Subject: Fire unit for our light trucks

We provide fire cover for fuel depots and small airfields, and fit out about 60 light trucks a year. We need a skid-mounted hose reel unit that lets one person fight a fuel fire. It puts out dry powder to knock the flames down and foam premix to stop them relighting. Nitrogen drives both, so there is no engine to start.

It must carry 300 litres of premix and 90 kg of powder (about 0.9 kg per litre), and deliver at least 200 l/min of foam. We fill by hand, through openings of at least 90 mm. After use, both hoses must be blown clear.

The truck bed gives you 2,500 x 1,450 mm, and 1,250 mm of height. Empty, with its cylinders, the unit may weigh 750 kg. We lift it full, by crane or by fork truck from the side; the tines are 150 x 45 mm and spread to 1,200 mm between centres. Everything must stay put in a 1 g stop. It lives outdoors.

It has to take our own stock:
- Nitrogen cylinders, 229 mm across and 1,295 mm to the top of the neck, 145 bar, 6.2 m³ of free gas, with a lever valve and CGA 580 outlet.
- Twin hose, 30.5 m, in a flat 84 x 40 mm jacket, 25 mm bores, 1 NPT ends, rated 21 bar.

The operator starts it from the tail of the truck, in gloves. No discharge handle may need more than 200 N. The hose must run off straight back or to either side, and people will haul on it with 500 N. Prove each tank at 1.3 times its relief setting.

We are aiming at 15,000 euros a unit, without cylinders, hose or agents. You are a steel fabrication shop; we won't pay for press tools, and we know you can spare only two welders.

# The design

**What the brief comes down to**

Full, the unit weighs about 650 + 300 + 90 = 1,040 kg, or 10.2 kN on the crane. The hose's 21 bar caps the pressure. I regulate to 15 bar and set the tank reliefs to 17.2 bar.

**Fitting two tanks, two cylinders and a reel on one truck bed**

1. *One cylinder per agent.* Emptying a cylinder to 15 bar yields 6.2 x 130/145 = 5.6 m³. The foam tank takes 334 l x 16 = 5.3 m³ and the powder tank 129 l x 16 = 2.1 m³. One cylinder can't do both.

2. *Cylinders lie along the sides.* Upright, they are 1,295 mm tall before any cap or floor, over the 1,250 mm limit. Lying down, they flank the powder tank and span 1,109 mm.

3. *The reel stands over the cylinders, at the tail.* On the floor between them, the reel and its swivels (1,090 mm) plus two cylinders would need 1,548 mm of width. On top of the foam tank, a 676 mm reel would reach about 1,500 mm. A stand 415 mm high leaves 26 mm between cylinders and beams, and puts the reel's rim at 1,113 mm.

4. *The foam tank lies across the skid.* It is 711 mm in diameter and 1,000 mm long. Turned lengthwise it would add 289 mm, and the unit would pass 2,500 mm. The powder tank stands upright, so that powder falls towards its pickup.

**Holding 17.2 bar at this price**

5. *Shells.* Both are P355GH, certified pressure vessel plate that we buy in: at this pressure and volume both tanks must be stamped in Europe, and with our stock S355 they couldn't be. The necks, bosses and vent are stainless, bought with certificates too. The foam shell is 6.35 mm thick: 1.72 MPa x 352/6.35 = 95 MPa. The powder shell is 4.76 mm: 1.72 x 278/4.76 = 100 MPa. At the proof test they see 124 and 130 MPa, or 136 and 143 MPa at the 1.43 times that a European stamp takes.

6. *Lined steel for foam.* A stainless tank would need no lining, but the price aim rules it out. The foam tank is carbon steel with an epoxy lining; the tubes inside the tanks are bare stainless.

7. *Filling.* Both necks have a 102 mm bore. A cross hole in each cap vents the tank while several threads still hold. A tread on the foam tank gives a foothold.

**Getting powder and foam out, and the hoses clean**

8. *Powder.* Gas enters low down through a tube with 4 mm jets, which loosens the powder round the pickup. Rubber sleeves over the jets let gas out and keep powder from entering. An ear clamp holds one end of each sleeve while the other lifts.

9. *Separate paths.* Each agent has its own 2 NPT ball valve with a 32 mm port, a feed hose, a swivel and one hollow reel axle. The two never meet.

10. *Purge.* Small valves admit gas downstream of each shut discharge valve. Foam gets clean gas; powder gets the gas left above the powder, which saves another regulated line.

**Starting it from the tail**

11. *Rods to the valves.* The valves sit 1.1 and 1.4 m from the tail. A 16 mm rod from each, bent into a 170 mm handle, brings them within reach. The valve needs 20 Nm, about 21.5 Nm with friction. With the hand 130 mm out, that is 21.5/0.13 = 165 N.

12. *Straight runs.* The foam outlet slopes 10° down, so its valve lies level with the stand's beams and its rod turns in them. The powder rod slopes 8.7°, so its hole in the front beam is 25 mm.

**Winding 30.5 m of flat hose**

13. *Drum.* The 684 mm drum takes eight turns of 84 mm. On a 263 mm drum three layers hold 29 m, so a fourth is needed; four hold about 42 m.

14. *Rewind.* A 12-tooth pinion on a 36-tooth crown gear gives 3:1. Direct cranking would put three times the torque on the operator's arm. A screw brake on the pinion shaft stops overrun and locks the reel for travel. If the crank is forced to 20 Nm, about twice what rewinding should take, the pinion bracket's feet can bend the frame's 3 mm lip past yield. So a 6.35 mm plate is welded under the lip there. It evens out the feet's push and pull, and leaves a twist of some 37 Nm on 142 mm of sheet: 37,000/(142 x 3.04²/6) = 169 MPa, against a yield of 235.

15. *Leading off.* A roller and two waisted spools guide the hose straight back or to either side.

**A skid for crane, forks and hard stops**

16. *Rails.* Each is a 4.76 mm Z section, 102 mm high. Its top flange points inboard to meet the cross members, and its foot stands outboard. Two fork tunnels, 262 x 52 mm clear and 1,040 mm between centres, pass right through. Four plate loops at the corners take the crane's hooks and the lashings to the truck.

17. *Cylinders.* They lie on acetal pads in vee cradles. A sliding yoke wedges each one down and back against a base stop, so one nut frees a cylinder once its hose is off.

**How each family is made**

At 60 a year, without press tools:
- Rails, channels, frames and brackets: laser and press brake, one bend radius per thickness. Coped ends locate the channels, which saves the welders' time.
- Stand and pipes: sawn stock sections, drilled or threaded.
- Tank shells and drum: ports cut flat, then rolled and seam welded.
- Tank heads and reel discs: spun. Each head's rim is joggled into a spigot that centres it and backs the girth weld.
- Gears, pinion bracket and fill caps: sand cast, machined only where they fit. The gear teeth are left as cast.
- Shafts, axles and necks: turned.
- Rods and tank tubes: bent.

Bought: valves, regulators, gauges, swivels, bearings, universal joints, hoses, nozzles, fittings, fasteners and cover.

**Order of assembly**

1. Weld and paint the skid and stand; fit pads and regulators.
2. Weld the tanks with their tubes inside, prove them, line the foam tank, paint, and bolt them down.
3. Build the gas pipework from both ends and close it at the union; pin on the valve rods.
4. Bolt the plywood board to the stand, beside the near cylinder's place; slide in the capped cylinders and clamp them.
5. Bolt on the reel frame, then the spool, rewind drive and feed hoses.
6. Wind the hose, fit the guide, hang the nozzles, air-test, fill and cover.

**Check against the brief**

- Premix, 300 l: met; 334 l gross.
- Powder, 90 kg: met; it needs 100 l of 129 l.
- Foam, 200 l/min: to be tested. I estimate 230 l/min through the 12.7 mm jet.
- Fill openings, 90 mm: met, 102 mm.
- Hoses blown clear: to be tested. The powder side's purge gas may carry some dust; if that stays in the hose, this side needs a clean gas branch too.
- Bed and height: met, about 2,230 x 1,300 x 1,120 mm with the cover on.
- Empty mass, 750 kg: about 650 kg by estimate, to be weighed.
- Crane lift, full: a rail sees about 86 MPa at a fork opening (1,200 Nm over 14,000 mm³). The opening's corners, perhaps 130 MPa, are to be tested.
- Fork lift: the tines fit with 7 mm to spare in height; the lift is to be tested.
- 1 g stop: to be tested. The base stops see about 145 MPa. The cylinders have no straps and rely on yoke and stop. The plywood board beside the near cylinder is bolted to a tab on the stand; only wedged in, it could shake loose.
- Your cylinders and hose: met for fit. The nitrogen margin on the foam side is thin, so the purge after a full discharge is part of the test. Gas cools as it expands, and that loss has still to be worked out.
- Started from the tail: met once the cylinders are uncapped and their hoses connected, which must be done before the truck goes on duty; the cylinder levers, discharge handles and reel brake all lie within 0.35 m of it. Use in gloves isn't shown: the nozzles' pin has a ring only 24 mm clear, and needs a larger one.
- Handle force, 200 N: met at 165 N with the hand 130 mm out, if the valve keeps to its 20 Nm. Gripped closer in than about 108 mm, it takes more than 200 N, so the handles need end grips, which aren't in the model yet.
- Hose run-off: met by the roller and spools. The 500 N pull and the reel's weight put about 30 MPa in the front beam. The guide's arms and the 3 mm frame lips that hold them are weaker; their stress in a sideways pull must be worked out before the guide is pull-tested.
- Tank proof at 1.3 times: to be tested on each tank. In Europe both must also be stamped, at this pressure and volume, and that takes a proof at 1.43 times. Their plate is certified for it, but the cast fill caps are not: before release they must come with certificates too, and an inspection body must approve the design and welds. Plate, caps and approval will raise the price.
- Outdoors: to be tested. Steel is painted, but the fill caps are bare aluminium and the board bare plywood: they need anodising and sealing. Premix can freeze, so we must ask you for the lowest temperature and choose a frost-proof grade or a heater.
- Price and welders: not costed, and the weld hours have yet to be added up against two welders at 60 units a year. Lined steel, as-cast teeth, stock sections and the absence of press tools serve the price.

design.py (build123d, millimetres) builds the pieces and their assembly, and ends with product, the parts list, where each made piece names the folder of its shop programs. Its other words: bodies: what moves as one, the first standing still; joins: how the copies of a body hold; joints: a tree, each at 0 in the pose drawn; stops: copies that meet at the end of a range; couples: gears, screws, belts and cables; cables: drawn only; order: each copy with the way it comes from, and how far; show: about six seconds of the product at work; in_place: wound, tied or threaded where it sits; carries: the load of its use; yearly: how many are made in a year; spec: the ratings, loads, sizes and flows of such a product; turn: leaves its place by turning; aside: pushed off its place meanwhile. Part 1 of 4:

FILE: design.py
"""Skid-mounted twin agent fire unit: nitrogen drives powder and foam from two tanks through a twin hose on a reel."""
from collections import namedtuple
from math import acos, asin, atan2, cos, degrees, hypot, pi, radians, sin, sqrt, tan

from build123d import *


T1, T2, T3, T5, T6, T10, T13 = 0.91, 1.9, 3.04, 4.76, 6.35, 9.53, 12.7  # stock sheet and plate
BEND_R = {T3: T3, T5: T5, T6: 8}
M6_HOLE, M8_HOLE, M10_HOLE, M12_HOLE, PIN_D, PIN_L = 6.6, 9, 11, 13.5, 5, 32
HEX = {6: (10, 4, 5.2), 8: (13, 5.3, 6.8), 10: (16, 6.4, 8.4), 12: (18, 7.5, 10.8)}  # across flats, head, nut
WELD_GAP, WASHER_T = 0.3, 2.5

# Pipe: outside, wall, thread pitch and engagement; its fittings' centre to face and band; its hose's outside and bore
Pipe = namedtuple("Pipe", "d wall pitch grip reach band hose bore")
GAS = Pipe(21.3, 2.8, 1.814, 13, 29, 32, 22, 10)  # 1/2-14 NPT
AGENT = Pipe(33.4, 3.4, 2.209, 17, 42, 46, 42, 25)  # 1-11.5 NPT
CASE = Pipe(42, 3, 2.309, 18, 40, 50, None, None)  # G 1-1/4, parallel: it holds no pressure
MAIN = Pipe(60.3, 3.9, 2.209, 19, 62, 94, None, 32)  # 2-11.5 NPT
CGA = GAS._replace(d=24.5, grip=14, reach=36)  # cylinder valve outlet, 0.965-14 NGO
PIPE_CHAMFER = 1.5

# Skid and stand
SKID_L, SKID_W, DECK, FLANGE = 2210, 1219, 102, 45
COPE = 2 * T5 + 3  # clears a fold
FORK_X, FORK_W, FORK_H, FORK_WALL, FORK_R = (640, 1680), 270, 60, 4, 8
FORK_TOP = DECK - T5
END_W, CROSS_W, CROSS_X, BEARER_X, BEARER_Y = 127, 102, (450, 1870), (868, 1310), 270
LOOP_L, LOOP_H, LOOP_R, LOOP_X, LOOP_Y, EYE, EYE_Z = 112, 82, 26, 60, 596, (76, 38), 44
STIFF_X, STIFF_L, STIFF_H, STIFF_Y, STIFF_ANGLE = (625, 1805), (180, 330), 30, 582, 35
POST, POST_WALL, POST_R, POST_X, STAND_H = 50.8, 3, 4, (152, 752), 415
POST_L, BEAM_L, BEAM_Z, BAR_L = STAND_H - POST - DECK, SKID_W - 2 * T6, STAND_H - POST / 2, POST_X[1] - POST_X[0] + POST

# Nitrogen supply
CYL_D, CYL_L, CYL_X, CYL_Y, CYL_Z = 229, 1295, 1500, 440, 224
RING_D, RING_L, RING_PITCH, RING_GRIP = 79.4, 40, 2.309, 25  # 3-1/8-11 neck ring
CYL_NECK, CYL_DOME = CYL_X - CYL_L, RING_L + sqrt(CYL_D ** 2 - (RING_D + 0.6) ** 2) / 2
GUARD_D, GUARD_L, GUARD_OFF = 89, 172, 250  # the shipping cap
CYL_OUTLET, CYL_PIVOT, CYL_LEVER, CYL_ROLL = 25, 56, 72, 22  # the valve's outlet points up, and leans inboard toward its hose
CGA_L, CGA_NOSE, CGA_NUT, CGA_RUN, HOSE_ROOT, HOSE_BEND = 54, 6, 24, 12, 60, 90
CRADLE_X, CRADLE_W, CRADLE_ANGLE, PAD_D, PAD_T, PAD_SINK = (42, CROSS_X[0], BEARER_X[1]), 44, 35, 40, 12, 15.4
PAD_R = CYL_D / 2 + PAD_T
TRAY_L, KEYHOLE_D, KEYHOLE_X, KEYHOLE_L = CROSS_X[0] - CROSS_W / 2 - END_W, 28, 158, 80
YOKE_W, YOKE_HOLE, YOKE_LIFT, YOKE_BOLT, YOKE_FOOT, YOKE_FOOT_W = 130, 100, 19, 38, 90, 90
YOKE_X = CYL_NECK + CYL_DOME - sqrt(CYL_D ** 2 - YOKE_HOLE ** 2) / 2
STOP_W, STOP_FOOT, STOP_LIP, STOP_GAP = 76, 105, 50, 4  # the gap takes a cylinder 1 % over size
REG_X, REG_Y, REG_D, REG_FLANGE, REG_BONNET, REG_GAUGE, REG_GAUGE_R, REG_GAUGE_ANGLE = 640, 170, 60, 66, 32, 55, 68, 38
REG_PORT, REG_REACH, REG_BOLT = 25, 48, 22
BOARD_T, BOARD_LEAN = 9, 14
BOARD_Y = CYL_Y + (CYL_D / 2 + BOARD_T) / cos(radians(BOARD_LEAN)) - (CYL_Z - DECK) * tan(radians(BOARD_LEAN))
BOARD_STEP, BOARD_H = CROSS_X[0] - CROSS_W / 2, (SKID_W / 2 - T6 - BOARD_Y) / sin(radians(BOARD_LEAN))
BOARD = [(END_W, -62), (BOARD_STEP, -10), (BOARD_STEP, 0), (445, 0), (644, 86), (610, BOARD_H), (580, BOARD_H), (370, 128), (END_W, 23)]  # x, and up its face
BOARD_TAB, BOARD_TAB_AT, BOARD_TAB_HOLES = (76, 60), (570, BOARD_H - 33.6), [(-22, -15), (22, -15)]  # its top edge meets the side bar's underside
BOARD_BOLTS = [(BOARD_TAB_AT[0] + x, BOARD_TAB_AT[1] + y) for x, y in BOARD_TAB_HOLES]

# Tanks, rated 17.2 bar; their heads are 2:1, with crown and knuckle radii as parts of the bore
CROWN, KNUCKLE, HEAD_FLANGE, SPIGOT = 0.9, 0.17, 40, 13
BOSS_D, BOSS_L, BOSS_UP = 36, 26, 12
NECK_D, NECK_BORE, NECK_L, NECK_UP, NECK_PITCH, NECK_THREAD = 115, 102, 65, 45, 3, 27  # M115 x 3 on a 4 in fill bore
CAP_D, CAP_H, CAP_DEPTH, CAP_SPAN, LUG_W, LUG_H, CAP_BOSS, CAP_BOSS_H, CAP_VENT, CAP_VENT_Z, DRAFT = 148, 38, 28, 250, 46, 28, 112, 8, 3, 8, 2
GASKET_D, GASKET_BORE, GASKET_T, GASKET_SET, GROOVE_D, GROOVE_W = 120.6, 96, 4, 3.3, 121, 4.15
FOAM_D, FOAM_L, FOAM_X, PIPE_X, DIP_Y, DIP_TILT, MAIN_R, GAS_Y = 711, 560, 1870, 1435, 215, 10, 125, 245
FOAM_Z = BEAM_Z + (FOAM_X - PIPE_X) * tan(radians(DIP_TILT))
DRAIN_Y, DRAIN_PIPE_L, DRAIN_WELL, DRAIN_HOLE = 200, 380, 60, 44
LEG_W, LEG_H, LEG_L, LEG_BOLT, LEG_Y, BLOCK_T = 76, 102, 480, 35, 200, 25.4
TREAD_W, TREAD_FROM, TREAD_ARC, RIB_H, RIB_Y, MAT_W, MAT_T, MAT_FROM, MAT_ARC, STEP, STEP_L, STEP_UP = 540, 14, 75, 12, 250, 360, 2, 17, 58, 38, 430, 70
TREAD_R = FOAM_D / 2 + RIB_H
CODE_W, CODE_H, CODE_LEG, CODE_TILT = 110, 85, 18, 8
POWDER_D, POWDER_L, POWDER_X, POWDER_Z, PORT_DROP, INLET_ANGLE = 560, 280, 1140, 603, 63, 150
PORT_Z, INLET_R = POWDER_Z - PORT_DROP, REG_Y / sin(radians(INLET_ANGLE))
GAS_RING, GAS_DROP, GAS_R, JET_D, JETS, JET_SLEEVE_BORE, JET_SLEEVE_T, JET_SLEEVE_L = 130, 200, 45, 4, (25, 60, 95), 20.5, 2, 30
CLAMP_D, CLAMP_W, CLAMP_T, CLAMP_EAR, CLAMP_IN = 24.2, 7, 0.6, 4, 1  # the sleeves' ear clamps, as closed
OUTLET_L, INLET_L, TOP_BOSSES, TOP_HOLE = 127, 64, (135, 165), 18
VENT_R, VENT_HOLE, VENT_L, VENT_CAP_D, VENT_CAP_T = 190, 25, 38, 72, 16

# Valves and piping; a valve's length, body, ball, stem and the height of its stop
Valve = namedtuple("Valve", "pipe length body ball stem stop")
BIG, SMALL = Valve(MAIN, 150, 78, 52, 16, 48), Valve(GAS, 64, 36, 24, 8, 32)
FOAM_VALVE_Y, POWDER_VALVE_Y, OUTLET_OFFSET = 370, 432, 152
FEED_Y, FEED_ANGLE = FOAM_VALVE_Y + OUTLET_OFFSET, 45
GAS_LEVER, LOCK_D, LOCK_AT, LANYARD_LOOP = 65, 4, 20, (45, -40, -60)
ROD_D, ROD_R, ROD_HOLE, ROD_SLANT_HOLE, HANDLE_X, HANDLE, HANDLE_TURNS = BIG.stem, 25, 16.5, 25, (30, 8), 170, (-45, 90)
ROD_TILT = atan2(PORT_Z - BEAM_Z, POWDER_X - POST_X[0])
JOINT_X, JOINT_L, JOINT_PIN, JOINT_GAP = 98, 70, 25, 14
CLOSE_L, NIPPLE_L, CHECK_L, VENT_PIPE_L, ADAPTER_SEAT = 29, 51, 60, 100, 18
UNION_L, UNION_D, UNION_PITCH, UNION_THREAD = 45, 36, 2, 9
GAS_ADAPTER, FEED_ADAPTER = ADAPTER_SEAT + GAS.grip, ADAPTER_SEAT + AGENT.grip
TOP_PIPE_L = FOAM_X - PIPE_X - 2 * (GAS.reach - GAS.grip)
PURGE_PIPE_L = FEED_Y - GAS_Y - 2 * GAS.reach - NIPPLE_L - UNION_L + 4 * GAS.grip
TOP_Z = FOAM_Z + FOAM_D / 2 + BOSS_UP + CLOSE_L - 2 * GAS.grip + GAS.reach
DRAIN_Z = FOAM_Z - FOAM_D / 2 + T6 - BOSS_L - CLOSE_L + 2 * GAS.grip - GAS.reach
VALVE_STEP = GAS.reach + NIPPLE_L - 2 * GAS.grip + SMALL.length / 2
TEE_Z, PURGE_Z = TOP_Z - 2 * VALVE_STEP, BEAM_Z + AGENT.reach - GAS.reach + VALVE_STEP
DROP_PIPE_L = TEE_Z - PURGE_Z - GAS.reach - SMALL.length / 2 + 2 * GAS.grip

# Reel
REEL_X, FRAME_L, FRAME_H, FRAME_Y, FRAME_LIP, FRAME_NOTCH, DRIVE_Y = 465, 650, 320, 421, 38, 8, 398
FRAME_TOP, LIP_HOLE = STAND_H + FRAME_H, FRAME_Y - DRIVE_Y
LIP_PLATE, LIP_PLATE_X, LIP_PLATE_Y = (210, 28), 177, 20.5  # its middle, from the reel's axis and the frame's face
WINDOW, WINDOW_PITCH, WINDOW_Z, PORTHOLE_D, PORTHOLE_X, PORTHOLE_Z, SLOT, SLOT_X, SLOT_Z = (68, 27), 146, 276, 114, 160, 183, (45, 8), (88, 245), (143, 223)
FOOT, FOOT_L, FOOT_X, FOOT_BOLT, FOOT_Y = 45, 828, FRAME_L / 2 - T3, 22, 250
SPACER_D, SLEEVE_D, SLEEVE_HOLE = 14, 18, 23 / 32 * IN
BEARING_H, BEARING_W, BEARING_BOLT, BEARING_FOOT = 40, 30, 53, 10
AXLE_Z = FRAME_TOP + BEARING_H
DISC_D, RIM_R, BEAD_R, BEAD_W, BEAD_H, TIE_R, TIES, TIE_L, SPOOL_TURN = 676, 6, 250, 16, 4, 122, 6, 706, 10
DRUM_D, DRUM_L, DRUM_HOLE, RISER_Y, HOSE_START, AGENT_SEAT = 263, 684, 58, 273, 160, AGENT.reach - AGENT.grip
HUB_D, HUB_BOLT_R, HUB_BOLTS, AXLE_D, JOURNAL_D, AXLE_FROM, AXLE_TO, AXLE_THREAD = 110, 42, 4, 42, 35, RISER_Y + AGENT_SEAT, 450, 25
CORE_R, LAYERS, LAYER_H, HOSE_WALL = 260, 3, 37, 4  # the hose's inner layers
JACKET_W, JACKET_H, HOSE_FROM, HOSE_SWAY = 84, 40, 60, 12
TURNS = [(-320, 256), (-226, 294), (-128, 289), (-36, 298), (52, 293), (140, 297), (228, 292)]  # y and outside radius where the outer layer passes the angle HOSE_FROM
JACKET = [(0, -1.5), (8, 0), (31, 0), (39, -4), (JACKET_W / 2, -12), (37, -JACKET_H)]  # half the section of the two hoses, which lie flattened in their jacket
JACKET_BORE = [(3, -17), (11, -5), (31, -5), (38, -17), (32, -27), (10, -27)]
SWIVEL_Y, SWIVEL_REACH = AXLE_TO - AGENT.grip, 75
MODULE, CROWN_TEETH, PINION_TEETH, PRESSURE_ANGLE, ADDENDUM, DEDENDUM, BACKLASH = 5, 36, 12, 25, 4, 5.5, 1
TOE, HEEL, GEAR_R, GEAR_WEB, GEAR_BORE, GEAR_BACK = 68, 89, 93, 12, 42.1, DRIVE_Y - DRUM_L / 2 - T2
PINION_HUB, PINION_END, PINION_PIN, END_PLAY = 34, 112, 101, 0.5
SHAFT_BORE, SHAFT_D, STUB_D, SHAFT_END, CRANK_PIN = 17, 16.94, 22, 270, 230
BRACKET_D, BRACKET_L, BRACKET_FOOT, BRACKET_BOSS, BRACKET_OUT, BRACKET_BLEND, BRACKET_BOLTS, BRACKET_TAP, GREASE_AT, GREASE_TAP = 38, 70, 20, 24, 40, 3, (126, 168), 20, 126, 8
BRACKET_FROM = PINION_END + END_PLAY
SHOULDER = BRACKET_FROM + BRACKET_L + END_PLAY
BRAKE_AT, BRAKE_D, BRAKE_PITCH, BRAKE_THREAD, BRAKE_STEM, BRAKE_LEVER, BRAKE_ANGLE, BRAKE_TAP, SHOE_D, SHOE_T = 160, 12, 1.75, 55, 82, 75, 30, 27, 10, 8
HOOD_R, HOOD_W, HOOD_ARC = BEARING_H - T3, 30, 200
CRANK_X, CRANK_THROW, CRANK_STUD, SOCKET_D, SOCKET_WALL, SOCKET_L, SOCKET_SLOT, SOCKET_DEPTH = 705, 135, 50, 26, 2.5, 215, 6.35, 16
SOCKET_FIT, SOCKET_FIT_L = 7 / 8 * IN, 60  # reamed, so that the crank can't cock on its stub and rub on the guide's arm
GRIP_D, GRIP_WALL, GRIP_L, GRIP_PIN, GRIP_HEAD, GRIP_HEAD_T, GRIP_PLAY, CRANK_CLEAR, CRANK_ON = 22, 2.5, 105, 16, 27, 4, 1, 280, 400
CASE_L, CASE_X, CASE_Z, CASE_TILT, CASE_CLAMPS, U_LEG = 840, 520, 569, 14, (-286, 216), CASE.d / 2 + 3
DATA_PLATE, DATA_AT, NAME_STRIP, NAME_AT = (143, 72), (235, 470), (138, 38), (489, 503)
RIVET_HOLE, RIVETS = 3.2, [(x, z) for x in (-65, 65) for z in (-30, 30)]

# Hose guide, nozzles and cover
GUIDE_X, GUIDE_Z, GUIDE_W, GUIDE_H, GUIDE_TAB, GUIDE_BOLTS, SPOOL_Y = 73, 960, 45, 320, 88, (660, 705), 368
BLOCK_W, BLOCK_H, BLOCK_HOLE, BLOCK_DEPTH = 50, 50, 16.5, 12
ROLLER_D, ROLLER_WALL, ROLLER_UP, PLUG_D, PLUG_L, PLUG_LIP, PLUG_PIN, PLUG_PIN_L = 44, 1.5, 26, 41.08, 20, 3, 16, 11
ROLLER_L = 2 * (SPOOL_Y - BLOCK_W / 2 - PLUG_LIP - END_PLAY)
SPOOL_D, SPOOL_WAIST, SPOOL_H, SPOOL_BORE, SPOOL_RECESS, SPOOL_PIN, SPOOL_PIN_L = 68, 42, 88, 16.5, 26, 16, 80
NOZZLE_Y, NOZZLE_Z, NOZZLE_BACK, NOZZLE_BOLTS, HANGER_Y, HANGER_W, HANGER_PIN, TRIGGER_AT = 42, 420, 28, (75, 105), 122, 36, 11, (36, 0, -178)
BEAD_ROOM = (24, 16)  # in the tie bar, for the hanger's welds: a 3 mm fillet, 16 long, in the middle of its top and of its underside
NOZZLE_L, FOAM_TIP_L, FOAM_JET, POWDER_TIP_L, POWDER_JET = 205, 100, 12.7, 60, 16
NOZZLE_X = POST_X[0] - POST / 2 - T6 - NOZZLE_BACK
# The cover: the outlines of its cloth and straps, and rows that they run through (two edges and a depth)
FOLDS = [(0, 0.1), (0.04, 0.6), (0.16, 0.9), (0.27, 0.55), (0.38, 1), (0.54, 0.95), (0.62, 0.5), (0.74, 0.85), (0.9, 0.65), (1, 0.1), (0.92, 0), (0.08, 0)]
WEBBING = [(0, 0), (1, 0), (1, 1), (0, 1)]
COVER_BUNCH = [((676, 120, 988), (676, -290, 988), 10), ((577, 80, 1053), (577, -290, 1053), 20), ((465, 70, 1074), (465, -215, 1074), 30), ((385, 60, 1064), (385, -120, 1064), 52),
               ((305, 55, 1048), (305, -135, 1048), 72), ((235, 50, 1037), (235, -90, 1037), 80), ((170, 45, 1026), (170, -45, 1026), 64), ((120, 25, 1016), (120, -58, 1016), 42),
               ((73, 0, 1008), (73, -90, 1008), 20), ((56, 5, 1001), (56, -98, 1001), 18), ((50, 15, 982), (50, -98, 982), 20), ((49, 45, 945), (50, -72, 950), 24),
               ((46, 62, 880), (58, -62, 890), 36), ((48, 70, 790), (78, -70, 805), 44), ((60, 62, 700), (100, -80, 725), 52), ((72, 5, 595), (118, -85, 610), 50), ((70, -55, 490), (112, -140, 520), 36)]
COVER_SKIRT = [((72, 85, 700), (84, 20, 705), 10), ((62, 112, 625), (72, 10, 645), 14), ((52, 122, 556), (60, 0, 592), 22), ((48, 150, 460), (72, -90, 525), 32),
               ((46, 172, 360), (112, -195, 480), 40), ((44, 185, 250), (98, -152, 290), 42), ((44, 200, 150), (76, -113, 114), 36)]
COVER_WING = [((34, -60, 414), (44, -28, 575), 22), ((74, -150, 468), (84, -140, 545), 22), ((136, -200, 505), (172, -200, 592), 14)]
COVER_FLAP = [((96, -55, 668), (176, -62, 666), 10), ((96, -55, 625), (168, -62, 620), 22), ((100, -55, 580), (148, -62, 580), 12)]
COVER_STRAPS = [[((26, -55, 450), (34, -84, 452), 4), ((8, -25, 365), (12, -92, 380), 4), ((2, 0, 295), (6, -100, 330), 4)],
                [((126, -64, 600), (148, -66, 608), 4), ((136, -112, 575), (158, -112, 583), 4), ((104, -176, 540), (126, -186, 550), 4)],
                [((50, 30, 590), (52, 5, 598), 4), ((16, -40, 500), (18, -62, 505), 4), ((26, -85, 345), (31, -106, 351), 4)]]

X, Y, Z = Vector(1, 0, 0), Vector(0, 1, 0), Vector(0, 0, 1)
UP, DOWN, CUT, SIDES = (Align.CENTER, Align.CENTER, Align.MIN), (Align.CENTER, Align.CENTER, Align.MAX), Mode.SUBTRACT, (-1, 1)


def at(origin, z_dir=Z, x_dir=None):
    return Plane(origin, x_dir=x_dir, z_dir=z_dir).location


# ---- Shapes that several pieces share

def turned(*outline):
    """A half section (r, z), revolved about Z."""
    with BuildPart() as piece:
        with BuildSketch(Plane.XZ):
            Polygon(*outline, align=None)
        revolve(axis=Axis.Z)
    return piece.part


def ring(d, bore, length):
    with BuildPart() as piece:
        Cylinder(d / 2, length, align=UP)
        Hole(bore / 2)
    return piece.part


def plate(w, h, t, corner, hole=0, holes=()):
    with BuildPart() as piece:
        with BuildSketch():
            RectangleRounded(w, h, corner)
            if holes:
                with Locations(*holes):
                    Circle(hole / 2, mode=CUT)
        extrude(amount=t)
    return piece.part


def folded(plane, t, width, *corners):
    """Sheet whose middle runs through the corners, half its width to each side of the plane."""
    with BuildPart() as piece:
        with BuildSketch(plane):
            with BuildLine():
                FilletPolyline(*corners, radius=BEND_R[t] + t / 2)
            trace(line_width=t)
        extrude(amount=width / 2, both=True)
    return piece.part


def curved(radius, t, width, arc):
    """A part of a cylinder's wall, from X about Z."""
    with BuildPart() as piece:
        with BuildSketch(Plane.XZ), Locations((radius + t / 2, 0)):
            Rectangle(t, width)
        revolve(axis=Axis.Z, revolution_arc=arc)
    return piece.part


def shell(d, t, length, ports, square=False):
    """A rolled shell. Ports (size, angle, z), round or square, are cut before rolling, so their flanks point to the axis."""
    with BuildPart() as piece:
        Cylinder(d / 2, length)
        Hole(d / 2 - t)
        for size, angle, z in ports:
            for reach in (d / 2 - 20, d / 2 + 5):
                width = 2 * reach * tan(size / (d - t))
                with BuildSketch(Plane.YZ.rotated((0, 0, angle)).offset(reach)), Locations((0, z)):
                    if square:
                        RectangleRounded(width, size, t / 2)
                    else:
                        Ellipse(width / 2, size / 2)
            loft(mode=CUT)
    return piece.part


def box_tube(w, h, wall, corner, length):
    with BuildPart() as piece:
        with BuildSketch(Plane.XZ):
            RectangleRounded(w, h, corner)
            RectangleRounded(w - 2 * wall, h - 2 * wall, corner - wall, mode=CUT)
        extrude(amount=length / 2, both=True)
    return piece.part


def channel(width, hole, holes):
    """Upside down. Its top ends at the rails' flanges, and its legs run on under them to the webs."""
    edge = (width - T5) / 2
    with BuildPart() as piece:
        add(folded(Plane.YZ, T5, SKID_W - 2 * T5, (-edge, FLANGE), (-edge, T5 / 2), (edge, T5 / 2), (edge, FLANGE)))
        with Locations([(side * SKID_W / 2, 0) for side in SIDES]):
            Box(2 * FLANGE, width, COPE, align=UP, mode=CUT)
        if holes:
            with Locations(*holes):
                Hole(hole / 2)
    return piece.part


def angle_bar(w, h, wall, length, hole=0, holes=()):
    with BuildPart() as piece:
        with BuildSketch(Plane.XZ):
            Polygon((0, 0), (w, 0), (w, wall), (wall, wall), (wall, h), (0, h), align=None)
        extrude(amount=length / 2, both=True)
        if holes:
            with Locations(*holes):
                Hole(hole / 2)
    return piece.part


def bent(corners, radius, d, wall=0):
    """Rod or tube through the corners."""
    with BuildPart() as piece:
        with BuildLine() as path:
            FilletPolyline(*corners, radius=radius)
        with BuildSketch(Plane(corners[0], z_dir=Vector(corners[1]) - corners[0])):
            Circle(d / 2)
            if wall:
                Circle(d / 2 - wall, mode=CUT)
        sweep(path=path.wire())
    return piece.part

def spun(inside, t, hole):
    """Sheet on the outside of a mandrel's line (r, z)."""
    with BuildPart() as piece:
        with BuildSketch(Plane.XZ):
            with BuildLine():
                add(inside)
                offset(amount=t, side=Side.RIGHT)
            make_face()
            Rectangle(hole, hole, mode=CUT)
        revolve(axis=Axis.Z)
    return piece.part


def hexagon(flats, length):
    with BuildPart() as piece:
        with BuildSketch():
            RegularPolygon(flats / 2, 6, major_radius=False)
        extrude(amount=length)
    return piece.part


# ---- Skid and stand

def make_near_rail():
    """A Z section: its top flange lies inboard, under the lifting loops, and its foot stands outboard."""
    with BuildPart() as rail:
        add(folded(Plane.YZ, T5, SKID_L, (T5 - FLANGE, T5 / 2), (T5 / 2, T5 / 2), (T5 / 2, DECK - T5 / 2), (FLANGE, DECK - T5 / 2)))
        with BuildSketch(Plane.XZ), Locations([(x - SKID_L / 2, FORK_TOP - WELD_GAP) for x in FORK_X]):
            RectangleRounded(FORK_W + 2 * WELD_GAP, 2 * FORK_H, FORK_R)
        extrude(amount=-COPE, mode=CUT)  # the fork openings run right through the upper bend
    return rail.part

def make_far_rail():
    with BuildPart() as rail:
        mirror(make_near_rail(), Plane.XZ)
        with Locations(at((FOAM_X - SKID_L / 2, 0, DRAIN_Z), Y)):
            Hole(DRAIN_HOLE / 2, T5)  # reaches the foam tank's drain cap
    return rail.part


def make_fork_tunnel():
    return box_tube(FORK_W, FORK_H, FORK_WALL, FORK_R, SKID_W)


def leg_reach(foot):
    """How far from the foam tank's axis a leg that stands at this height meets the shell."""
    return sqrt((FOAM_D / 2) ** 2 - (FOAM_Z - foot - LEG_H) ** 2)


LEG_X = (FOAM_X - leg_reach(FORK_TOP + BLOCK_T), FOAM_X + leg_reach(DECK))
LEG_HOLES = [(LEG_BOLT, side * LEG_Y) for side in SIDES]
REAR_HOLES = [(y, LEG_X[1] + x - SKID_L + END_W / 2) for x, y in LEG_HOLES]
BEARER_HOLES = [(side * BEARER_Y, 0) for side in SIDES]
FOOT_HOLES = [(FOOT_BOLT, side * FOOT_Y) for side in SIDES]
FOOT_BOLT_X = [REEL_X + side * (FOOT_X - FOOT_BOLT) for side in SIDES]
ROD_HOLES = [(-FOAM_VALVE_Y, ROD_HOLE), (POWDER_VALVE_Y, ROD_SLANT_HOLE)]  # the valve rods' bearings


def make_front_member():
    return channel(END_W, 0, [])


def make_rear_member():
    return channel(END_W, M12_HOLE, REAR_HOLES)


def make_cross_member():  # the foam tank's drain elbow drops through the rear one
    return channel(CROSS_W, DRAIN_WELL, [(DRAIN_Y + 6, 0)])


def make_tank_bearer():
    return channel(CROSS_W, M12_HOLE, BEARER_HOLES)


def make_lifting_loop():
    with BuildPart() as loop:
        with BuildSketch() as outline:
            Rectangle(LOOP_L, LOOP_H, align=(Align.CENTER, Align.MIN))
            fillet(outline.vertices().group_by(Axis.Y)[-1], LOOP_R)
            with Locations((0, EYE_Z)):
                SlotOverall(*EYE, mode=CUT)
        extrude(amount=T13)
    return loop.part


def stiffener(length):
    with BuildPart() as piece:
        with BuildSketch():
            Trapezoid(length, STIFF_H, STIFF_ANGLE, align=(Align.CENTER, Align.MIN))
        extrude(amount=T6)
    return piece.part


def make_short_stiffener():
    return stiffener(STIFF_L[0])


def make_long_stiffener():
    return stiffener(STIFF_L[1])


def make_post():
    return box_tube(POST, POST, POST_WALL, POST_R, POST_L)


def beam(bolt_x, rod_holes):
    with BuildPart() as piece:
        add(box_tube(POST, POST, POST_WALL, POST_R, BEAM_L))
        with Locations([(bolt_x, side * FOOT_Y) for side in SIDES]):
            Hole(SLEEVE_HOLE / 2)
        for y, size in rod_holes:
            with Locations(at((0, y, 0), X)):
                Hole(size / 2)
    return piece.part


def make_front_beam():
    return beam(FOOT_BOLT_X[0] - POST_X[0], ROD_HOLES)


def make_rear_beam():
    return beam(FOOT_BOLT_X[1] - POST_X[1], ROD_HOLES[:1])


def make_beam_sleeve():  # keeps a reel bolt from crushing the beam
    return ring(SLEEVE_D, M10_HOLE, POST)


def make_side_bar():
    with BuildPart() as bar:
        Box(BAR_L, T6, POST)
    return bar.part


def make_packing_board():
    """Bare: it stands on a cross member behind the post, between the near cylinder and the side bar, and is bolted to the bar's tab."""
    with BuildPart() as board:
        with BuildSketch():
            Polygon(*BOARD, align=None)
            with Locations(*BOARD_BOLTS):
                Circle(M8_HOLE / 2, mode=CUT)
        extrude(amount=-BOARD_T)
    return board.part


def make_board_tab():  # leans with the board, under the near side bar
    return plate(*BOARD_TAB, T3, 3, M8_HOLE, BOARD_TAB_HOLES)


def cradle_vee():
    """About the cylinder's axis."""
    lean, low, wing = radians(CRADLE_ANGLE), CYL_Z - DECK - T5 / 2, PAD_R + T5 / 2
    knee, past = (wing - low * cos(lean)) / sin(lean), PAD_D / 2 + 2
    tip = (wing * sin(lean) + past * cos(lean), past * sin(lean) - wing * cos(lean))
    return folded(Plane.YZ, T5, CRADLE_W, (-tip[0], tip[1]), (-knee, -low), (knee, -low), tip)


def make_cradle():
    with BuildPart() as cradle:
        add(cradle_vee())
        with Locations([Rot(X=side * CRADLE_ANGLE) * Pos(0, 0, -PAD_R) for side in SIDES]):
            Hole(3, T5)
    return cradle.part


def make_cradle_pad():
    with BuildPart() as pad:
        Cylinder(PAD_D / 2, PAD_T, align=DOWN)
        chamfer(pad.edges().group_by(Axis.Z)[-1], 2)
        CounterSinkHole(M6_HOLE / 2, PAD_SINK / 2, counter_sink_angle=90)
    return pad.part


def make_yoke_tray():
    """The yoke's bolt drops through the keyhole head first, and the slot keeps its square neck from turning."""
    edge = (CROSS_W - T6) / 2
    with BuildPart() as tray:
        add(folded(Plane.YZ.offset(TRAY_L / 2), T6, TRAY_L, (-edge, -FLANGE), (-edge, -T6 / 2), (edge, -T6 / 2), (edge, -FLANGE)))
        with BuildSketch(), Locations((KEYHOLE_X - END_W, 0)):
            Circle(KEYHOLE_D / 2)
            SlotCenterPoint((KEYHOLE_L / 2, 0), (0, 0), M12_HOLE)
        extrude(amount=-T6, mode=CUT)
    return tray.part


def make_neck_yoke():
    """Slides on over the cap until the top of its hole meets the shoulder, which wedges any cylinder down and back."""
    high = CYL_Z - DECK - T13
    with BuildPart() as yoke:
        with BuildSketch(Plane.YZ) as outline:
            Rectangle(YOKE_W, high + YOKE_W / 2, align=(Align.CENTER, Align.MIN))
            fillet(outline.vertices().group_by(Axis.Y)[-1], YOKE_HOLE / 2)
            chamfer(outline.vertices().group_by(Axis.Y)[0], (YOKE_W - YOKE_FOOT_W) / 2)
            SlotCenterPoint((0, high - YOKE_LIFT / 2), (0, high), YOKE_HOLE, mode=CUT)
        extrude(amount=-T13)
    return yoke.part


def make_yoke_foot():
    return plate(YOKE_FOOT, YOKE_FOOT_W, T13, 3, M12_HOLE, [(YOKE_FOOT / 2 - YOKE_BOLT - 3, 0)])


def make_base_stop():  # its lip holds the cylinder's base down
    lip = CYL_Z + CYL_D / 2 - FORK_TOP + STOP_GAP + T6 / 2
    return folded(Plane.XZ, T6, STOP_W, (STOP_FOOT, T6 / 2), (T6 / 2, T6 / 2), (T6 / 2, lip), (-STOP_LIP, lip))


def make_regulator_plate():
    return plate(70, 2 * (CYL_Z - FORK_TOP - 2 * REG_BOLT), T6, 3, M8_HOLE, [(0, REG_BOLT), (0, 3 * REG_BOLT)])


def make_tank_pad():  # tapped, so that no nut stands in the fork tunnel
    with BuildPart() as pad:
        Box(POST, POST, BLOCK_T, align=UP)
        Hole(6)
    return pad.part


def make_nozzle_hanger():
    with BuildPart() as hanger:
        with BuildSketch() as outline:
            Rectangle(26, HANGER_W, align=(Align.MAX, Align.CENTER))
            fillet(outline.vertices().group_by(Axis.X)[0], 10)
            with Locations((-HANGER_PIN, 0)):
                Circle(M6_HOLE / 2, mode=CUT)
        extrude(amount=T6)
    return hanger.part


def make_tie_bar():
    with BuildPart() as bar:
        with BuildSketch():
            with Locations((0, -35)):
                RectangleRounded(2 * NOZZLE_Y + 36, 115, 10)
            Rectangle(HANGER_W + 1, T6 + 0.6, mode=CUT)
            RectangleRounded(*BEAD_ROOM, 3, mode=CUT)
            with Locations([(side * NOZZLE_Y, NOZZLE_Z - BEAM_Z - drop) for side in SIDES for drop in NOZZLE_BOLTS]):
                Circle(M8_HOLE / 2, mode=CUT)
        extrude(amount=T6)
    return bar.part


# ---- Tanks

CROWN_ARC = degrees(asin((0.5 - KNUCKLE) / (CROWN - KNUCKLE)))
DISH = CROWN - (CROWN - KNUCKLE) * cos(radians(CROWN_ARC))
FOAM_BORE, POWDER_BORE = FOAM_D - 2 * T6, POWDER_D - 2 * T5
FOAM_END, POWDER_END = FOAM_L / 2 + HEAD_FLANGE + DISH * FOAM_BORE, POWDER_L / 2 + HEAD_FLANGE + DISH * POWDER_BORE
SKIRT_L = POWDER_Z - POWDER_L / 2 - HEAD_FLANGE - sqrt(T5 * (2 * KNUCKLE * POWDER_BORE + T5)) - DECK - T6
VENT_TILT = degrees(asin(VENT_R / (CROWN * POWDER_BORE + T5)))
VENT_SEAT = Pos(0, 0, CROWN * POWDER_BORE) * Rot(Y=-VENT_TILT) * Pos(0, 0, -CROWN * POWDER_BORE - T5)
TOP_SEATS = [Rot(Z=-angle) * VENT_SEAT for angle in TOP_BOSSES]  # for the relief valve and the gauge, above the powder
FOAM_PORTS = [(NECK_D + 1.7, 0, 0), (BOSS_D + 0.6, 0, GAS_Y), (MAIN.d + 1, 90 + DIP_TILT, DIP_Y), (BOSS_D + 0.6, 180, -DRAIN_Y)]
POWDER_PORTS = [(MAIN.d + 1, 90, -PORT_DROP), (GAS.d + 0.5, INLET_ANGLE, -PORT_DROP)]
SKIRT_PORTS = [(100, 30, -30)]  # hand hole for the drain plug, open to the gap between the tanks
DIP_WAY = (-X).rotate(Axis.Y, -DIP_TILT)
DIP_RUN = [DIP_WAY * ((FOAM_X - PIPE_X) / cos(radians(DIP_TILT)) - MAIN.reach + MAIN.grip - OUTLET_L), (0, 0, 0), (0, 0, 20 - FOAM_BORE / 2)]
PICKUP_RUN = [(0, POWDER_VALVE_Y - BIG.length / 2 + MAIN.grip - OUTLET_L, 0), (0, 0, 0), (0, 0, 30 + PORT_DROP - POWDER_END)]
GAS_RUN = [(INLET_R - GAS.reach + GAS.grip - INLET_L, 0, 0), (GAS_RING, 0, 0), (GAS_RING, 0, -GAS_DROP), (0, GAS_RING, -GAS_DROP), (-GAS_RING, 0, -GAS_DROP)]


def head_line(bore, t):
    """The inside of a head, from its centre to its rim, which is joggled into a spigot: it centres the head, and backs the girth weld."""
    joggle, seat = acos(1 - (t + WELD_GAP) / (3 * t)), sqrt(2 * t * WELD_GAP) - 0.1
    with BuildLine() as inside:
        CenterArc((0, CROWN * bore), CROWN * bore, -90, CROWN_ARC)
        knuckle = CenterArc(((0.5 - KNUCKLE) * bore, DISH * bore), KNUCKLE * bore, CROWN_ARC - 90, 90 - CROWN_ARC)
        flange = Line(knuckle @ 1, knuckle @ 1 + Y * (HEAD_FLANGE + seat - 3 * t * sin(joggle)))
        inward = JernArc(flange @ 1, Y, t, degrees(joggle))
        back = JernArc(inward @ 1, inward % 1, 2 * t, -degrees(joggle))
        Line(back @ 1, back @ 1 + Y * SPIGOT)
    return inside.wire()


def make_foam_shell():
    return shell(FOAM_D, T6, FOAM_L, FOAM_PORTS)


def make_foam_head():
    return spun(head_line(FOAM_BORE, T6), T6, BOSS_D + WELD_GAP)


def make_foam_leg():
    return angle_bar(LEG_W, LEG_H, T6, LEG_L, M12_HOLE, LEG_HOLES)


def make_dip_tube():
    return bent(DIP_RUN, MAIN_R, MAIN.d, MAIN.wall)


def make_tread_rib():
    return curved(FOAM_D / 2, RIB_H, T6, TREAD_ARC)


def make_tread_plate():
    return curved(TREAD_R, T3, TREAD_W, TREAD_ARC)


def make_tread_mat():
    return curved(TREAD_R + T3, MAT_T, MAT_W, MAT_ARC)


def make_tread_ledge():
    return angle_bar(STEP, STEP, T5, STEP_L)


def make_code_bracket():
    return folded(Plane.XZ, T3, CODE_H, (-CODE_W / 2, 0), (-CODE_W / 2, CODE_LEG), (CODE_W / 2, CODE_LEG), (CODE_W / 2, 0))


def make_powder_shell():
    return shell(POWDER_D, T5, POWDER_L, POWDER_PORTS)


def make_powder_top_head():
    with BuildPart() as head:
        add(spun(head_line(POWDER_BORE, T5), T5, NECK_D + WELD_GAP))
        with Locations(VENT_SEAT):
            Hole(VENT_HOLE / 2, 2 * T5)
        with Locations(TOP_SEATS):
            Hole(TOP_HOLE / 2, 2 * T5)
    return head.part


def make_powder_bottom_head():
    return spun(head_line(POWDER_BORE, T5), T5, BOSS_D + WELD_GAP)


def make_skirt():
    return shell(POWDER_D, T5, SKIRT_L, SKIRT_PORTS, square=True)


def make_skirt_base():
    with BuildPart() as base:
        add(plate(POWDER_D + 50, POWDER_D + 40, T6, 20, M12_HOLE, [(x - POWDER_X, side * BEARER_Y) for x in BEARER_X for side in SIDES]))
        Hole(POWDER_D / 2 - 40)
    return base.part


def make_pickup_tube():
    return bent(PICKUP_RUN, MAIN_R, MAIN.d, MAIN.wall)


def make_gas_tube():  # its jets loosen the powder round the pickup
    back = (Vector(GAS_RUN[-2]) - GAS_RUN[-1]).normalized()
    with BuildPart() as tube:
        add(bent(GAS_RUN, GAS_R, GAS.d, GAS.wall))
        with Locations([back * far + GAS_RUN[-1] for far in JETS]):
            Hole(JET_D / 2, GAS.d)
    return tube.part


def make_gas_tube_cap():
    with BuildPart() as cap:
        Cylinder(GAS.d / 2, T3, align=UP)
    return cap.part


def make_check_sleeve():  # stretched over a pair of jets, it lets gas out and no powder in
    return ring(JET_SLEEVE_BORE + 2 * JET_SLEEVE_T, JET_SLEEVE_BORE, JET_SLEEVE_L)


def make_vent_stub():
    with BuildPart() as stub:
        with Locations((0, 0, -VENT_L)):
            add(pipe(MAIN, 2 * VENT_L))
        split(bisect_by=Plane.XY.rotated((0, VENT_TILT, 0)))
    return stub.part


def make_vent_flange():
    return ring(VENT_CAP_D, GAS.d, VENT_CAP_T)


def make_tank_boss():
    return ring(BOSS_D, GAS.d, BOSS_L)


def make_fill_neck():
    with BuildPart() as neck:
        add(ring(NECK_D, NECK_BORE, NECK_L))
        chamfer(neck.edges().group_by(Axis.Z)[-1].sort_by(SortBy.RADIUS)[-1], 2)
    return neck.part


def cap_casting():
    """Parted at the top of its two lugs; z = 0 is the gasket's seat."""
    top = Plane.XY.offset(CAP_H - CAP_DEPTH)
    with BuildPart() as cap:
        with BuildSketch(top) as outline:
            Circle(CAP_D / 2)
            Rectangle(CAP_SPAN, LUG_W)
            fillet(outline.vertices(), 12)
        extrude(amount=-LUG_H, taper=DRAFT)
        with Locations(top):
            Cone(CAP_D / 2 - 3 - CAP_H * tan(radians(DRAFT)), CAP_D / 2 - 3, CAP_H, align=DOWN)
            Cone(CAP_BOSS / 2, CAP_BOSS / 2 - CAP_BOSS_H * tan(radians(DRAFT)), CAP_BOSS_H, align=UP)
        fillet(cap.edges().filter_by(GeomType.CIRCLE).filter_by(lambda edge: edge.is_closed and edge.is_interior), 2.5)
    return cap.part


def make_fill_cap():
    with BuildPart() as cap:
        add(cap_casting())
        Cylinder(NECK_D / 2, CAP_DEPTH, align=DOWN, mode=CUT)
        Cylinder(GROOVE_D / 2, GROOVE_W, align=DOWN, mode=CUT)  # the thread's relief, which keeps the gasket
        with Locations(at((0, 0, -CAP_VENT_Z), Y)):
            Cylinder(CAP_VENT / 2, CAP_D, align=UP, mode=CUT)  # vents the tank while the thread still holds
    return cap.part


def make_cap_gasket():
    return ring(GASKET_D, GASKET_BORE, GASKET_T)


# ---- Pipes and valve rods

def pipe(size, length):
    return ring(size.d, size.d - 2 * size.wall, length)


def threaded_pipe(size, length):
    with BuildPart() as piece:
        add(pipe(size, length))
        chamfer(piece.edges().filter_by(GeomType.CIRCLE).group_by(SortBy.RADIUS)[-1], PIPE_CHAMFER)
    return piece.part


def make_top_pipe():
    return threaded_pipe(GAS, TOP_PIPE_L)


def make_purge_pipe():
    return threaded_pipe(GAS, PURGE_PIPE_L)


def make_drop_pipe():
    return threaded_pipe(GAS, DROP_PIPE_L)


def make_vent_pipe():
    return threaded_pipe(GAS, VENT_PIPE_L)


def make_drain_pipe():
    return threaded_pipe(GAS, DRAIN_PIPE_L)


FOAM_ROD_RUN, POWDER_ROD_RUN = ([X * (JOINT_X + JOINT_GAP), X * (x - end), X * (x - end) + Z.rotate(Axis.X, turn) * HANDLE]
                                for x, end, turn in zip((PIPE_X, POWDER_X), HANDLE_X, HANDLE_TURNS))


def valve_rod(run):
    """Its end, bent square, is the handle: a quarter turn to the left opens a discharge valve."""
    with BuildPart() as rod:
        add(bent(run, ROD_R, ROD_D))
        with Locations((JOINT_X + JOINT_PIN, 0, 0)):
            Hole(PIN_D / 2)
    return rod.part


def make_foam_rod():
    return valve_rod(FOAM_ROD_RUN)


def make_powder_rod():
    return valve_rod(POWDER_ROD_RUN)


# ---- Reel

CASE_AT = at((CASE_X, -FRAME_Y, CASE_Z), -Y, X) * Rot(Z=-CASE_TILT)
DATA = at((DATA_AT[0], -FRAME_Y, DATA_AT[1]), -Y, X)
U_HOLES = [CASE_AT * Pos(x, side * U_LEG) for x in CASE_CLAMPS for side in SIDES]
DRUM_PORTS = [(DRUM_HOLE, 90, side * RISER_Y) for side in SIDES]
RISER_L = HOSE_START - 2 * AGENT_SEAT
BRAKE_RUN = [(0, 0, 0), (0, 0, BRAKE_STEM), Z * BRAKE_STEM + Z.rotate(Axis.Y, BRAKE_ANGLE) * BRAKE_LEVER]

def make_far_frame():
    end, top, high = (FRAME_L - T3) / 2, FRAME_H - T3 / 2, FRAME_H - FRAME_NOTCH
    with BuildPart() as frame:
        add(folded(Plane.XY.offset(high / 2), T3, high, (-end, FRAME_LIP), (-end, T3 / 2), (end, T3 / 2), (end, FRAME_LIP)))
        add(folded(Plane.YZ, T3, FRAME_L - 2 * FRAME_NOTCH, (T3 / 2, 0), (T3 / 2, top), (FRAME_LIP, top)))
        with BuildSketch(Plane.XZ):
            with Locations((0, WINDOW_Z)), GridLocations(WINDOW_PITCH, 0, 3, 1):
                RectangleRounded(*WINDOW, 4)
            with Locations([(side * PORTHOLE_X, PORTHOLE_Z) for side in SIDES]):
                Circle(PORTHOLE_D / 2)
            with Locations([(side * x, z) for side in SIDES for x in SLOT_X for z in SLOT_Z]):
                SlotOverall(*SLOT, rotation=90)
        extrude(amount=-T3, mode=CUT)
        with Locations([(side * BEARING_BOLT, LIP_HOLE) for side in SIDES]):
            Hole(M10_HOLE / 2)
        with Locations([at((0, LIP_HOLE, z - STAND_H), X) for z in GUIDE_BOLTS]):
            Hole(M8_HOLE / 2)
    return frame.part

def make_near_frame():
    with BuildPart() as frame:
        add(make_far_frame())
        with Locations([(-x, LIP_HOLE) for x in (*BRACKET_BOLTS, REEL_X - CRANK_X - CRANK_STUD)]):
            Hole(M8_HOLE / 2)
        with Locations([Pos(-REEL_X, FRAME_Y, -STAND_H) * hole for hole in U_HOLES]):
            Hole(M6_HOLE / 2)
        with Locations([Pos(-REEL_X, FRAME_Y, -STAND_H) * DATA * Pos(*rivet) for rivet in RIVETS]):
            Hole(RIVET_HOLE / 2)
    return frame.part


def make_lip_plate():  # stiffens the near frame's lip under the pinion bracket
    return plate(*LIP_PLATE, T6, 3, M8_HOLE, [(LIP_PLATE_X - x, LIP_HOLE - LIP_PLATE_Y) for x in BRACKET_BOLTS])


def make_reel_foot():
    return angle_bar(FOOT, FOOT, T5, FOOT_L, M10_HOLE, FOOT_HOLES)


def disc_line():
    """The outer face of a disc: flat, with a stiffening bead and the rolled rim."""
    foot, rim = BEAD_R - BEAD_W / 2, DISC_D / 2 - T2 - RIM_R
    with BuildLine() as face:
        FilletPolyline((0, 0), (foot, 0), (BEAD_R, BEAD_H), (foot + BEAD_W, 0), (rim, 0), radius=RIM_R)
        CenterArc((rim, RIM_R), RIM_R, -90, 175)
    return face.wire()


def make_reel_disc():
    with BuildPart() as disc:
        add(spun(disc_line(), T2, AXLE_D + WELD_GAP))
        with PolarLocations(TIE_R, TIES):
            Hole(M10_HOLE / 2)
        with PolarLocations(HUB_BOLT_R, HUB_BOLTS):
            Hole(M8_HOLE / 2)
    return disc.part


def make_drum():
    return shell(DRUM_D, T2, DRUM_L, DRUM_PORTS, square=True)


def make_spacer_pipe():  # takes a tie rod's pull between the discs
    return ring(SPACER_D, M10_HOLE, DRUM_L)


AXLE_L, AXLE_COLLAR = AXLE_TO - AXLE_FROM, DRIVE_Y - BEARING_W / 2 - AXLE_FROM
AXLE_TIP = [(AGENT.d / 2 - PIPE_CHAMFER, 0), (AGENT.d / 2, PIPE_CHAMFER), (AGENT.d / 2, AXLE_THREAD)]
AXLE_LINE = [*[(r, AXLE_L - z) for r, z in AXLE_TIP], (JOURNAL_D / 2, AXLE_L - AXLE_THREAD - 2), (JOURNAL_D / 2, AXLE_COLLAR), (AXLE_D / 2, AXLE_COLLAR), (AXLE_D / 2, AXLE_THREAD)]


def make_axle():  # hollow: it carries one agent into the drum
    return turned((AGENT.bore / 2, AXLE_L), *AXLE_LINE, *AXLE_TIP[::-1], (AGENT.bore / 2, 0))


def make_hub_flange():
    with BuildPart() as flange:
        add(ring(HUB_D, AXLE_D + WELD_GAP, T10))
        with PolarLocations(HUB_BOLT_R, HUB_BOLTS):
            Hole(4)
    return flange.part


def make_riser():
    return threaded_pipe(AGENT, RISER_L)


CONE = MODULE * hypot(CROWN_TEETH, PINION_TEETH) / 2
CROWN_FACE, PINION_FACE = (tan(atan2(a, b) + atan2(ADDENDUM, CONE)) for a, b in ((CROWN_TEETH, PINION_TEETH), (PINION_TEETH, CROWN_TEETH)))


def bevel_gear(blank, teeth, mate, start):
    """Straight stub teeth in a blank that lies under the origin, the apex of its pitch cone."""
    pitch, gap = atan2(teeth, mate), (pi * MODULE + BACKLASH) / 4
    back_cone, out = CONE * tan(pitch), Vector(sin(pitch), 0, -cos(pitch))
    slope, bow = radians(PRESSURE_ANGLE) + gap / back_cone, back_cone * sin(radians(PRESSURE_ANGLE))
    flank = [(gap + h * tan(slope) + h * h / (2 * bow * cos(slope)), h) for h in (-DEDENDUM, 0, MODULE)]
    with BuildPart() as space:
        for size in (0.6, 1.1):
            with BuildSketch(Plane(out * CONE * size, x_dir=Y, z_dir=out)):
                with BuildLine():
                    left, right = (ThreePointArc([(side * x * size, h * size) for x, h in flank]) for side in SIDES)
                    TangentArc(left @ 0, right @ 0, tangent=-(left % 0))
                    Line(left @ 1, right @ 1)
                make_face()
        loft()
    with BuildPart() as gear:
        add(blank)
        with PolarLocations(0, teeth, start):
            add(space.part, mode=CUT)
    return gear.part


def crown_casting(stock=0):
    """The crown gear, with stock on its back and web."""
    back, web, rim = -GEAR_BACK - stock, GEAR_WEB - GEAR_BACK, GEAR_R - 1
    dish = [(TOE - 4, web + 4), (TOE - 8 + stock, web + stock), (0, web + stock), (0, back)]
    blank = turned((GEAR_R, back), (rim, -rim / CROWN_FACE), (TOE, -TOE / CROWN_FACE), *dish)
    return bevel_gear(blank, CROWN_TEETH, PINION_TEETH, 0)


def make_crown_gear():
    with BuildPart() as gear:
        add(crown_casting())
        Hole(GEAR_BORE / 2)
        with PolarLocations(HUB_BOLT_R, HUB_BOLTS):
            Hole(M8_HOLE / 2)
    return gear.part


def pinion_teeth(heel=HEEL):
    return bevel_gear(turned((0, -heel), (heel * PINION_FACE, -heel), (TOE * PINION_FACE, -TOE), (0, -TOE)), PINION_TEETH, CROWN_TEETH, 180 / PINION_TEETH)


def make_pinion():
    with BuildPart() as pinion:
        add(pinion_teeth())
        with Locations((0, 0, -HEEL)):
            Cylinder(PINION_HUB / 2, PINION_END - HEEL, align=DOWN)
            Hole(SHAFT_BORE / 2)
        with Locations(at((0, 0, -PINION_PIN), Y)):
            Hole(PIN_D / 2)
    return pinion.part


SHAFT_LINE = [(SHAFT_D / 2 - 1, -TOE), (SHAFT_D / 2, -TOE - 1), (SHAFT_D / 2, -SHOULDER), (STUB_D / 2, -SHOULDER), (STUB_D / 2, 2 - SHAFT_END), (STUB_D / 2 - 2, -SHAFT_END)]


def make_pinion_shaft():
    with BuildPart() as shaft:
        add(turned((0, -TOE), *SHAFT_LINE, (0, -SHAFT_END)))
        with Locations([at((0, 0, -z), Y) for z in (PINION_PIN, CRANK_PIN)]):
            Hole(PIN_D / 2)
    return shaft.part


BRACKET_END, BRACKET_FEET = BRAKE_AT - BRACKET_FROM, [BRAKE_AT - x for x in BRACKET_BOLTS]


def bracket_casting(stock=0):
    """A barrel along X on two round feet, with the brake's boss on Z. It is parted through barrel and feet, and has stock on its ends and soles."""
    middle, high = BRACKET_END - BRACKET_L / 2, BEARING_H + stock
    with BuildPart() as casting:
        with Locations((middle, 0)):
            Cylinder(BRACKET_D / 2, BRACKET_L + 10, rotation=(0, 90, 0))
        with Locations([at((x, 0, 0), -Y) for x in BRACKET_FEET]):
            Cylinder(BRACKET_FOOT / 2, BEARING_H + 5, align=UP)
        Cone(BRACKET_BOSS / 2 + BRACKET_OUT * tan(radians(DRAFT)), BRACKET_BOSS / 2, BRACKET_OUT, align=UP)
        fillet(casting.edges().filter_by(lambda edge: edge.geom_type == GeomType.BSPLINE), BRACKET_BLEND)
        with BuildSketch(), Locations((middle, 0)):
            Rectangle(BRACKET_L + 2 * stock, 2 * high)
        extrude(amount=BRACKET_OUT, both=True, taper=DRAFT if stock else 0, mode=Mode.INTERSECT)
    return casting.part


def make_pinion_bracket():
    with BuildPart() as bracket:
        add(bracket_casting())
        with Locations(at((0, 0, 0), X)):
            Hole(SHAFT_BORE / 2)
        with Locations((0, 0, BRACKET_OUT)):
            CounterBoreHole(5.1, BRAKE_D / 2, BRAKE_TAP, BRACKET_OUT)
        with Locations([at((x, -BEARING_H, 0), -Y) for x in BRACKET_FEET]):
            CounterBoreHole(3.4, 4, BRACKET_TAP, BRACKET_TAP + 4)
        with Locations((BRAKE_AT - GREASE_AT, 0, BRACKET_D / 2)):
            CounterBoreHole(2.5, 3, GREASE_TAP, BRACKET_D / 2)
    return bracket.part


def make_pinion_guard():
    return curved(HOOD_R, T3, HOOD_W, HOOD_ARC)


def make_brake_screw():
    return bent(BRAKE_RUN, ROD_R, BRAKE_D)


def make_brake_pad():
    with BuildPart() as pad:
        Cylinder(SHOE_D / 2, SHOE_T, align=UP)
    return pad.part


def make_crank_arm():
    with BuildPart() as arm:
        with BuildSketch():
            SlotCenterPoint((CRANK_THROW / 2, 0), (0, 0), 32)
            Circle((GRIP_PIN + WELD_GAP) / 2, mode=CUT)
            with Locations((CRANK_STUD, 0)):
                Circle(M8_HOLE / 2, mode=CUT)
        extrude(amount=T6)
    return arm.part


def make_crank_socket():
    with BuildPart() as socket:
        add(ring(SOCKET_D, SOCKET_D - 2 * SOCKET_WALL, SOCKET_L))
        Cylinder(SOCKET_FIT / 2, SOCKET_FIT_L, align=UP, mode=CUT)
        with BuildSketch(Plane.YZ):
            SlotOverall(2 * SOCKET_DEPTH, SOCKET_SLOT, rotation=90)  # takes the pinion shaft's cross pin
        extrude(amount=SOCKET_D, both=True, mode=CUT)
    return socket.part


GRIP_TOP = T6 + GRIP_L + GRIP_PLAY


def make_crank_pin():
    with BuildPart() as pin:
        Cylinder(GRIP_PIN / 2, GRIP_TOP, align=UP)
        with Locations((0, 0, GRIP_TOP)):
            Cylinder(GRIP_HEAD / 2, GRIP_HEAD_T, align=UP)
        chamfer(pin.edges().group_by(Axis.Z)[-1], 1)
    return pin.part


def make_crank_grip():
    return ring(GRIP_D, GRIP_D - 2 * GRIP_WALL, GRIP_L)


def make_document_tube():
    return pipe(CASE, CASE_L)


def make_tube_packer():
    return plate(20, 2 * U_LEG + 20, T5, 3, M6_HOLE, [(0, side * U_LEG) for side in SIDES])


def make_data_plate():
    return plate(*DATA_PLATE, T1, 4, RIVET_HOLE, RIVETS)


def make_name_strip():
    return plate(*NAME_STRIP, T1, 2)


# ---- Hose guide

GUIDE_BACK = REEL_X - FRAME_L / 2 - GUIDE_X
GUIDE_HOLES = [(GUIDE_BACK, side * DRIVE_Y, z - GUIDE_Z) for side in SIDES for z in GUIDE_BOLTS]


def guide_bow():
    arm, back = FRAME_Y - T6 / 2, GUIDE_BACK - T6 / 2
    with BuildPart() as bar:
        add(folded(Plane.YZ, T6, GUIDE_W, (-arm, -GUIDE_H), (-arm, -T6 / 2), (arm, -T6 / 2), (arm, -GUIDE_H)))
        for side in SIDES:
            add(folded(Plane.XY.offset(GUIDE_TAB / 2 - GUIDE_H), T6, GUIDE_TAB, (0, side * arm), (back, side * arm), (back, side * (FRAME_Y - FRAME_LIP))))
        with Locations([(0, side * SPOOL_Y) for side in SIDES]):
            Hole(M12_HOLE / 2)
    return bar.part


def make_guide_bar():
    with BuildPart() as bar:
        add(guide_bow())
        with Locations([at(hole, X) for hole in GUIDE_HOLES]):
            Hole(M8_HOLE / 2)
    return bar.part
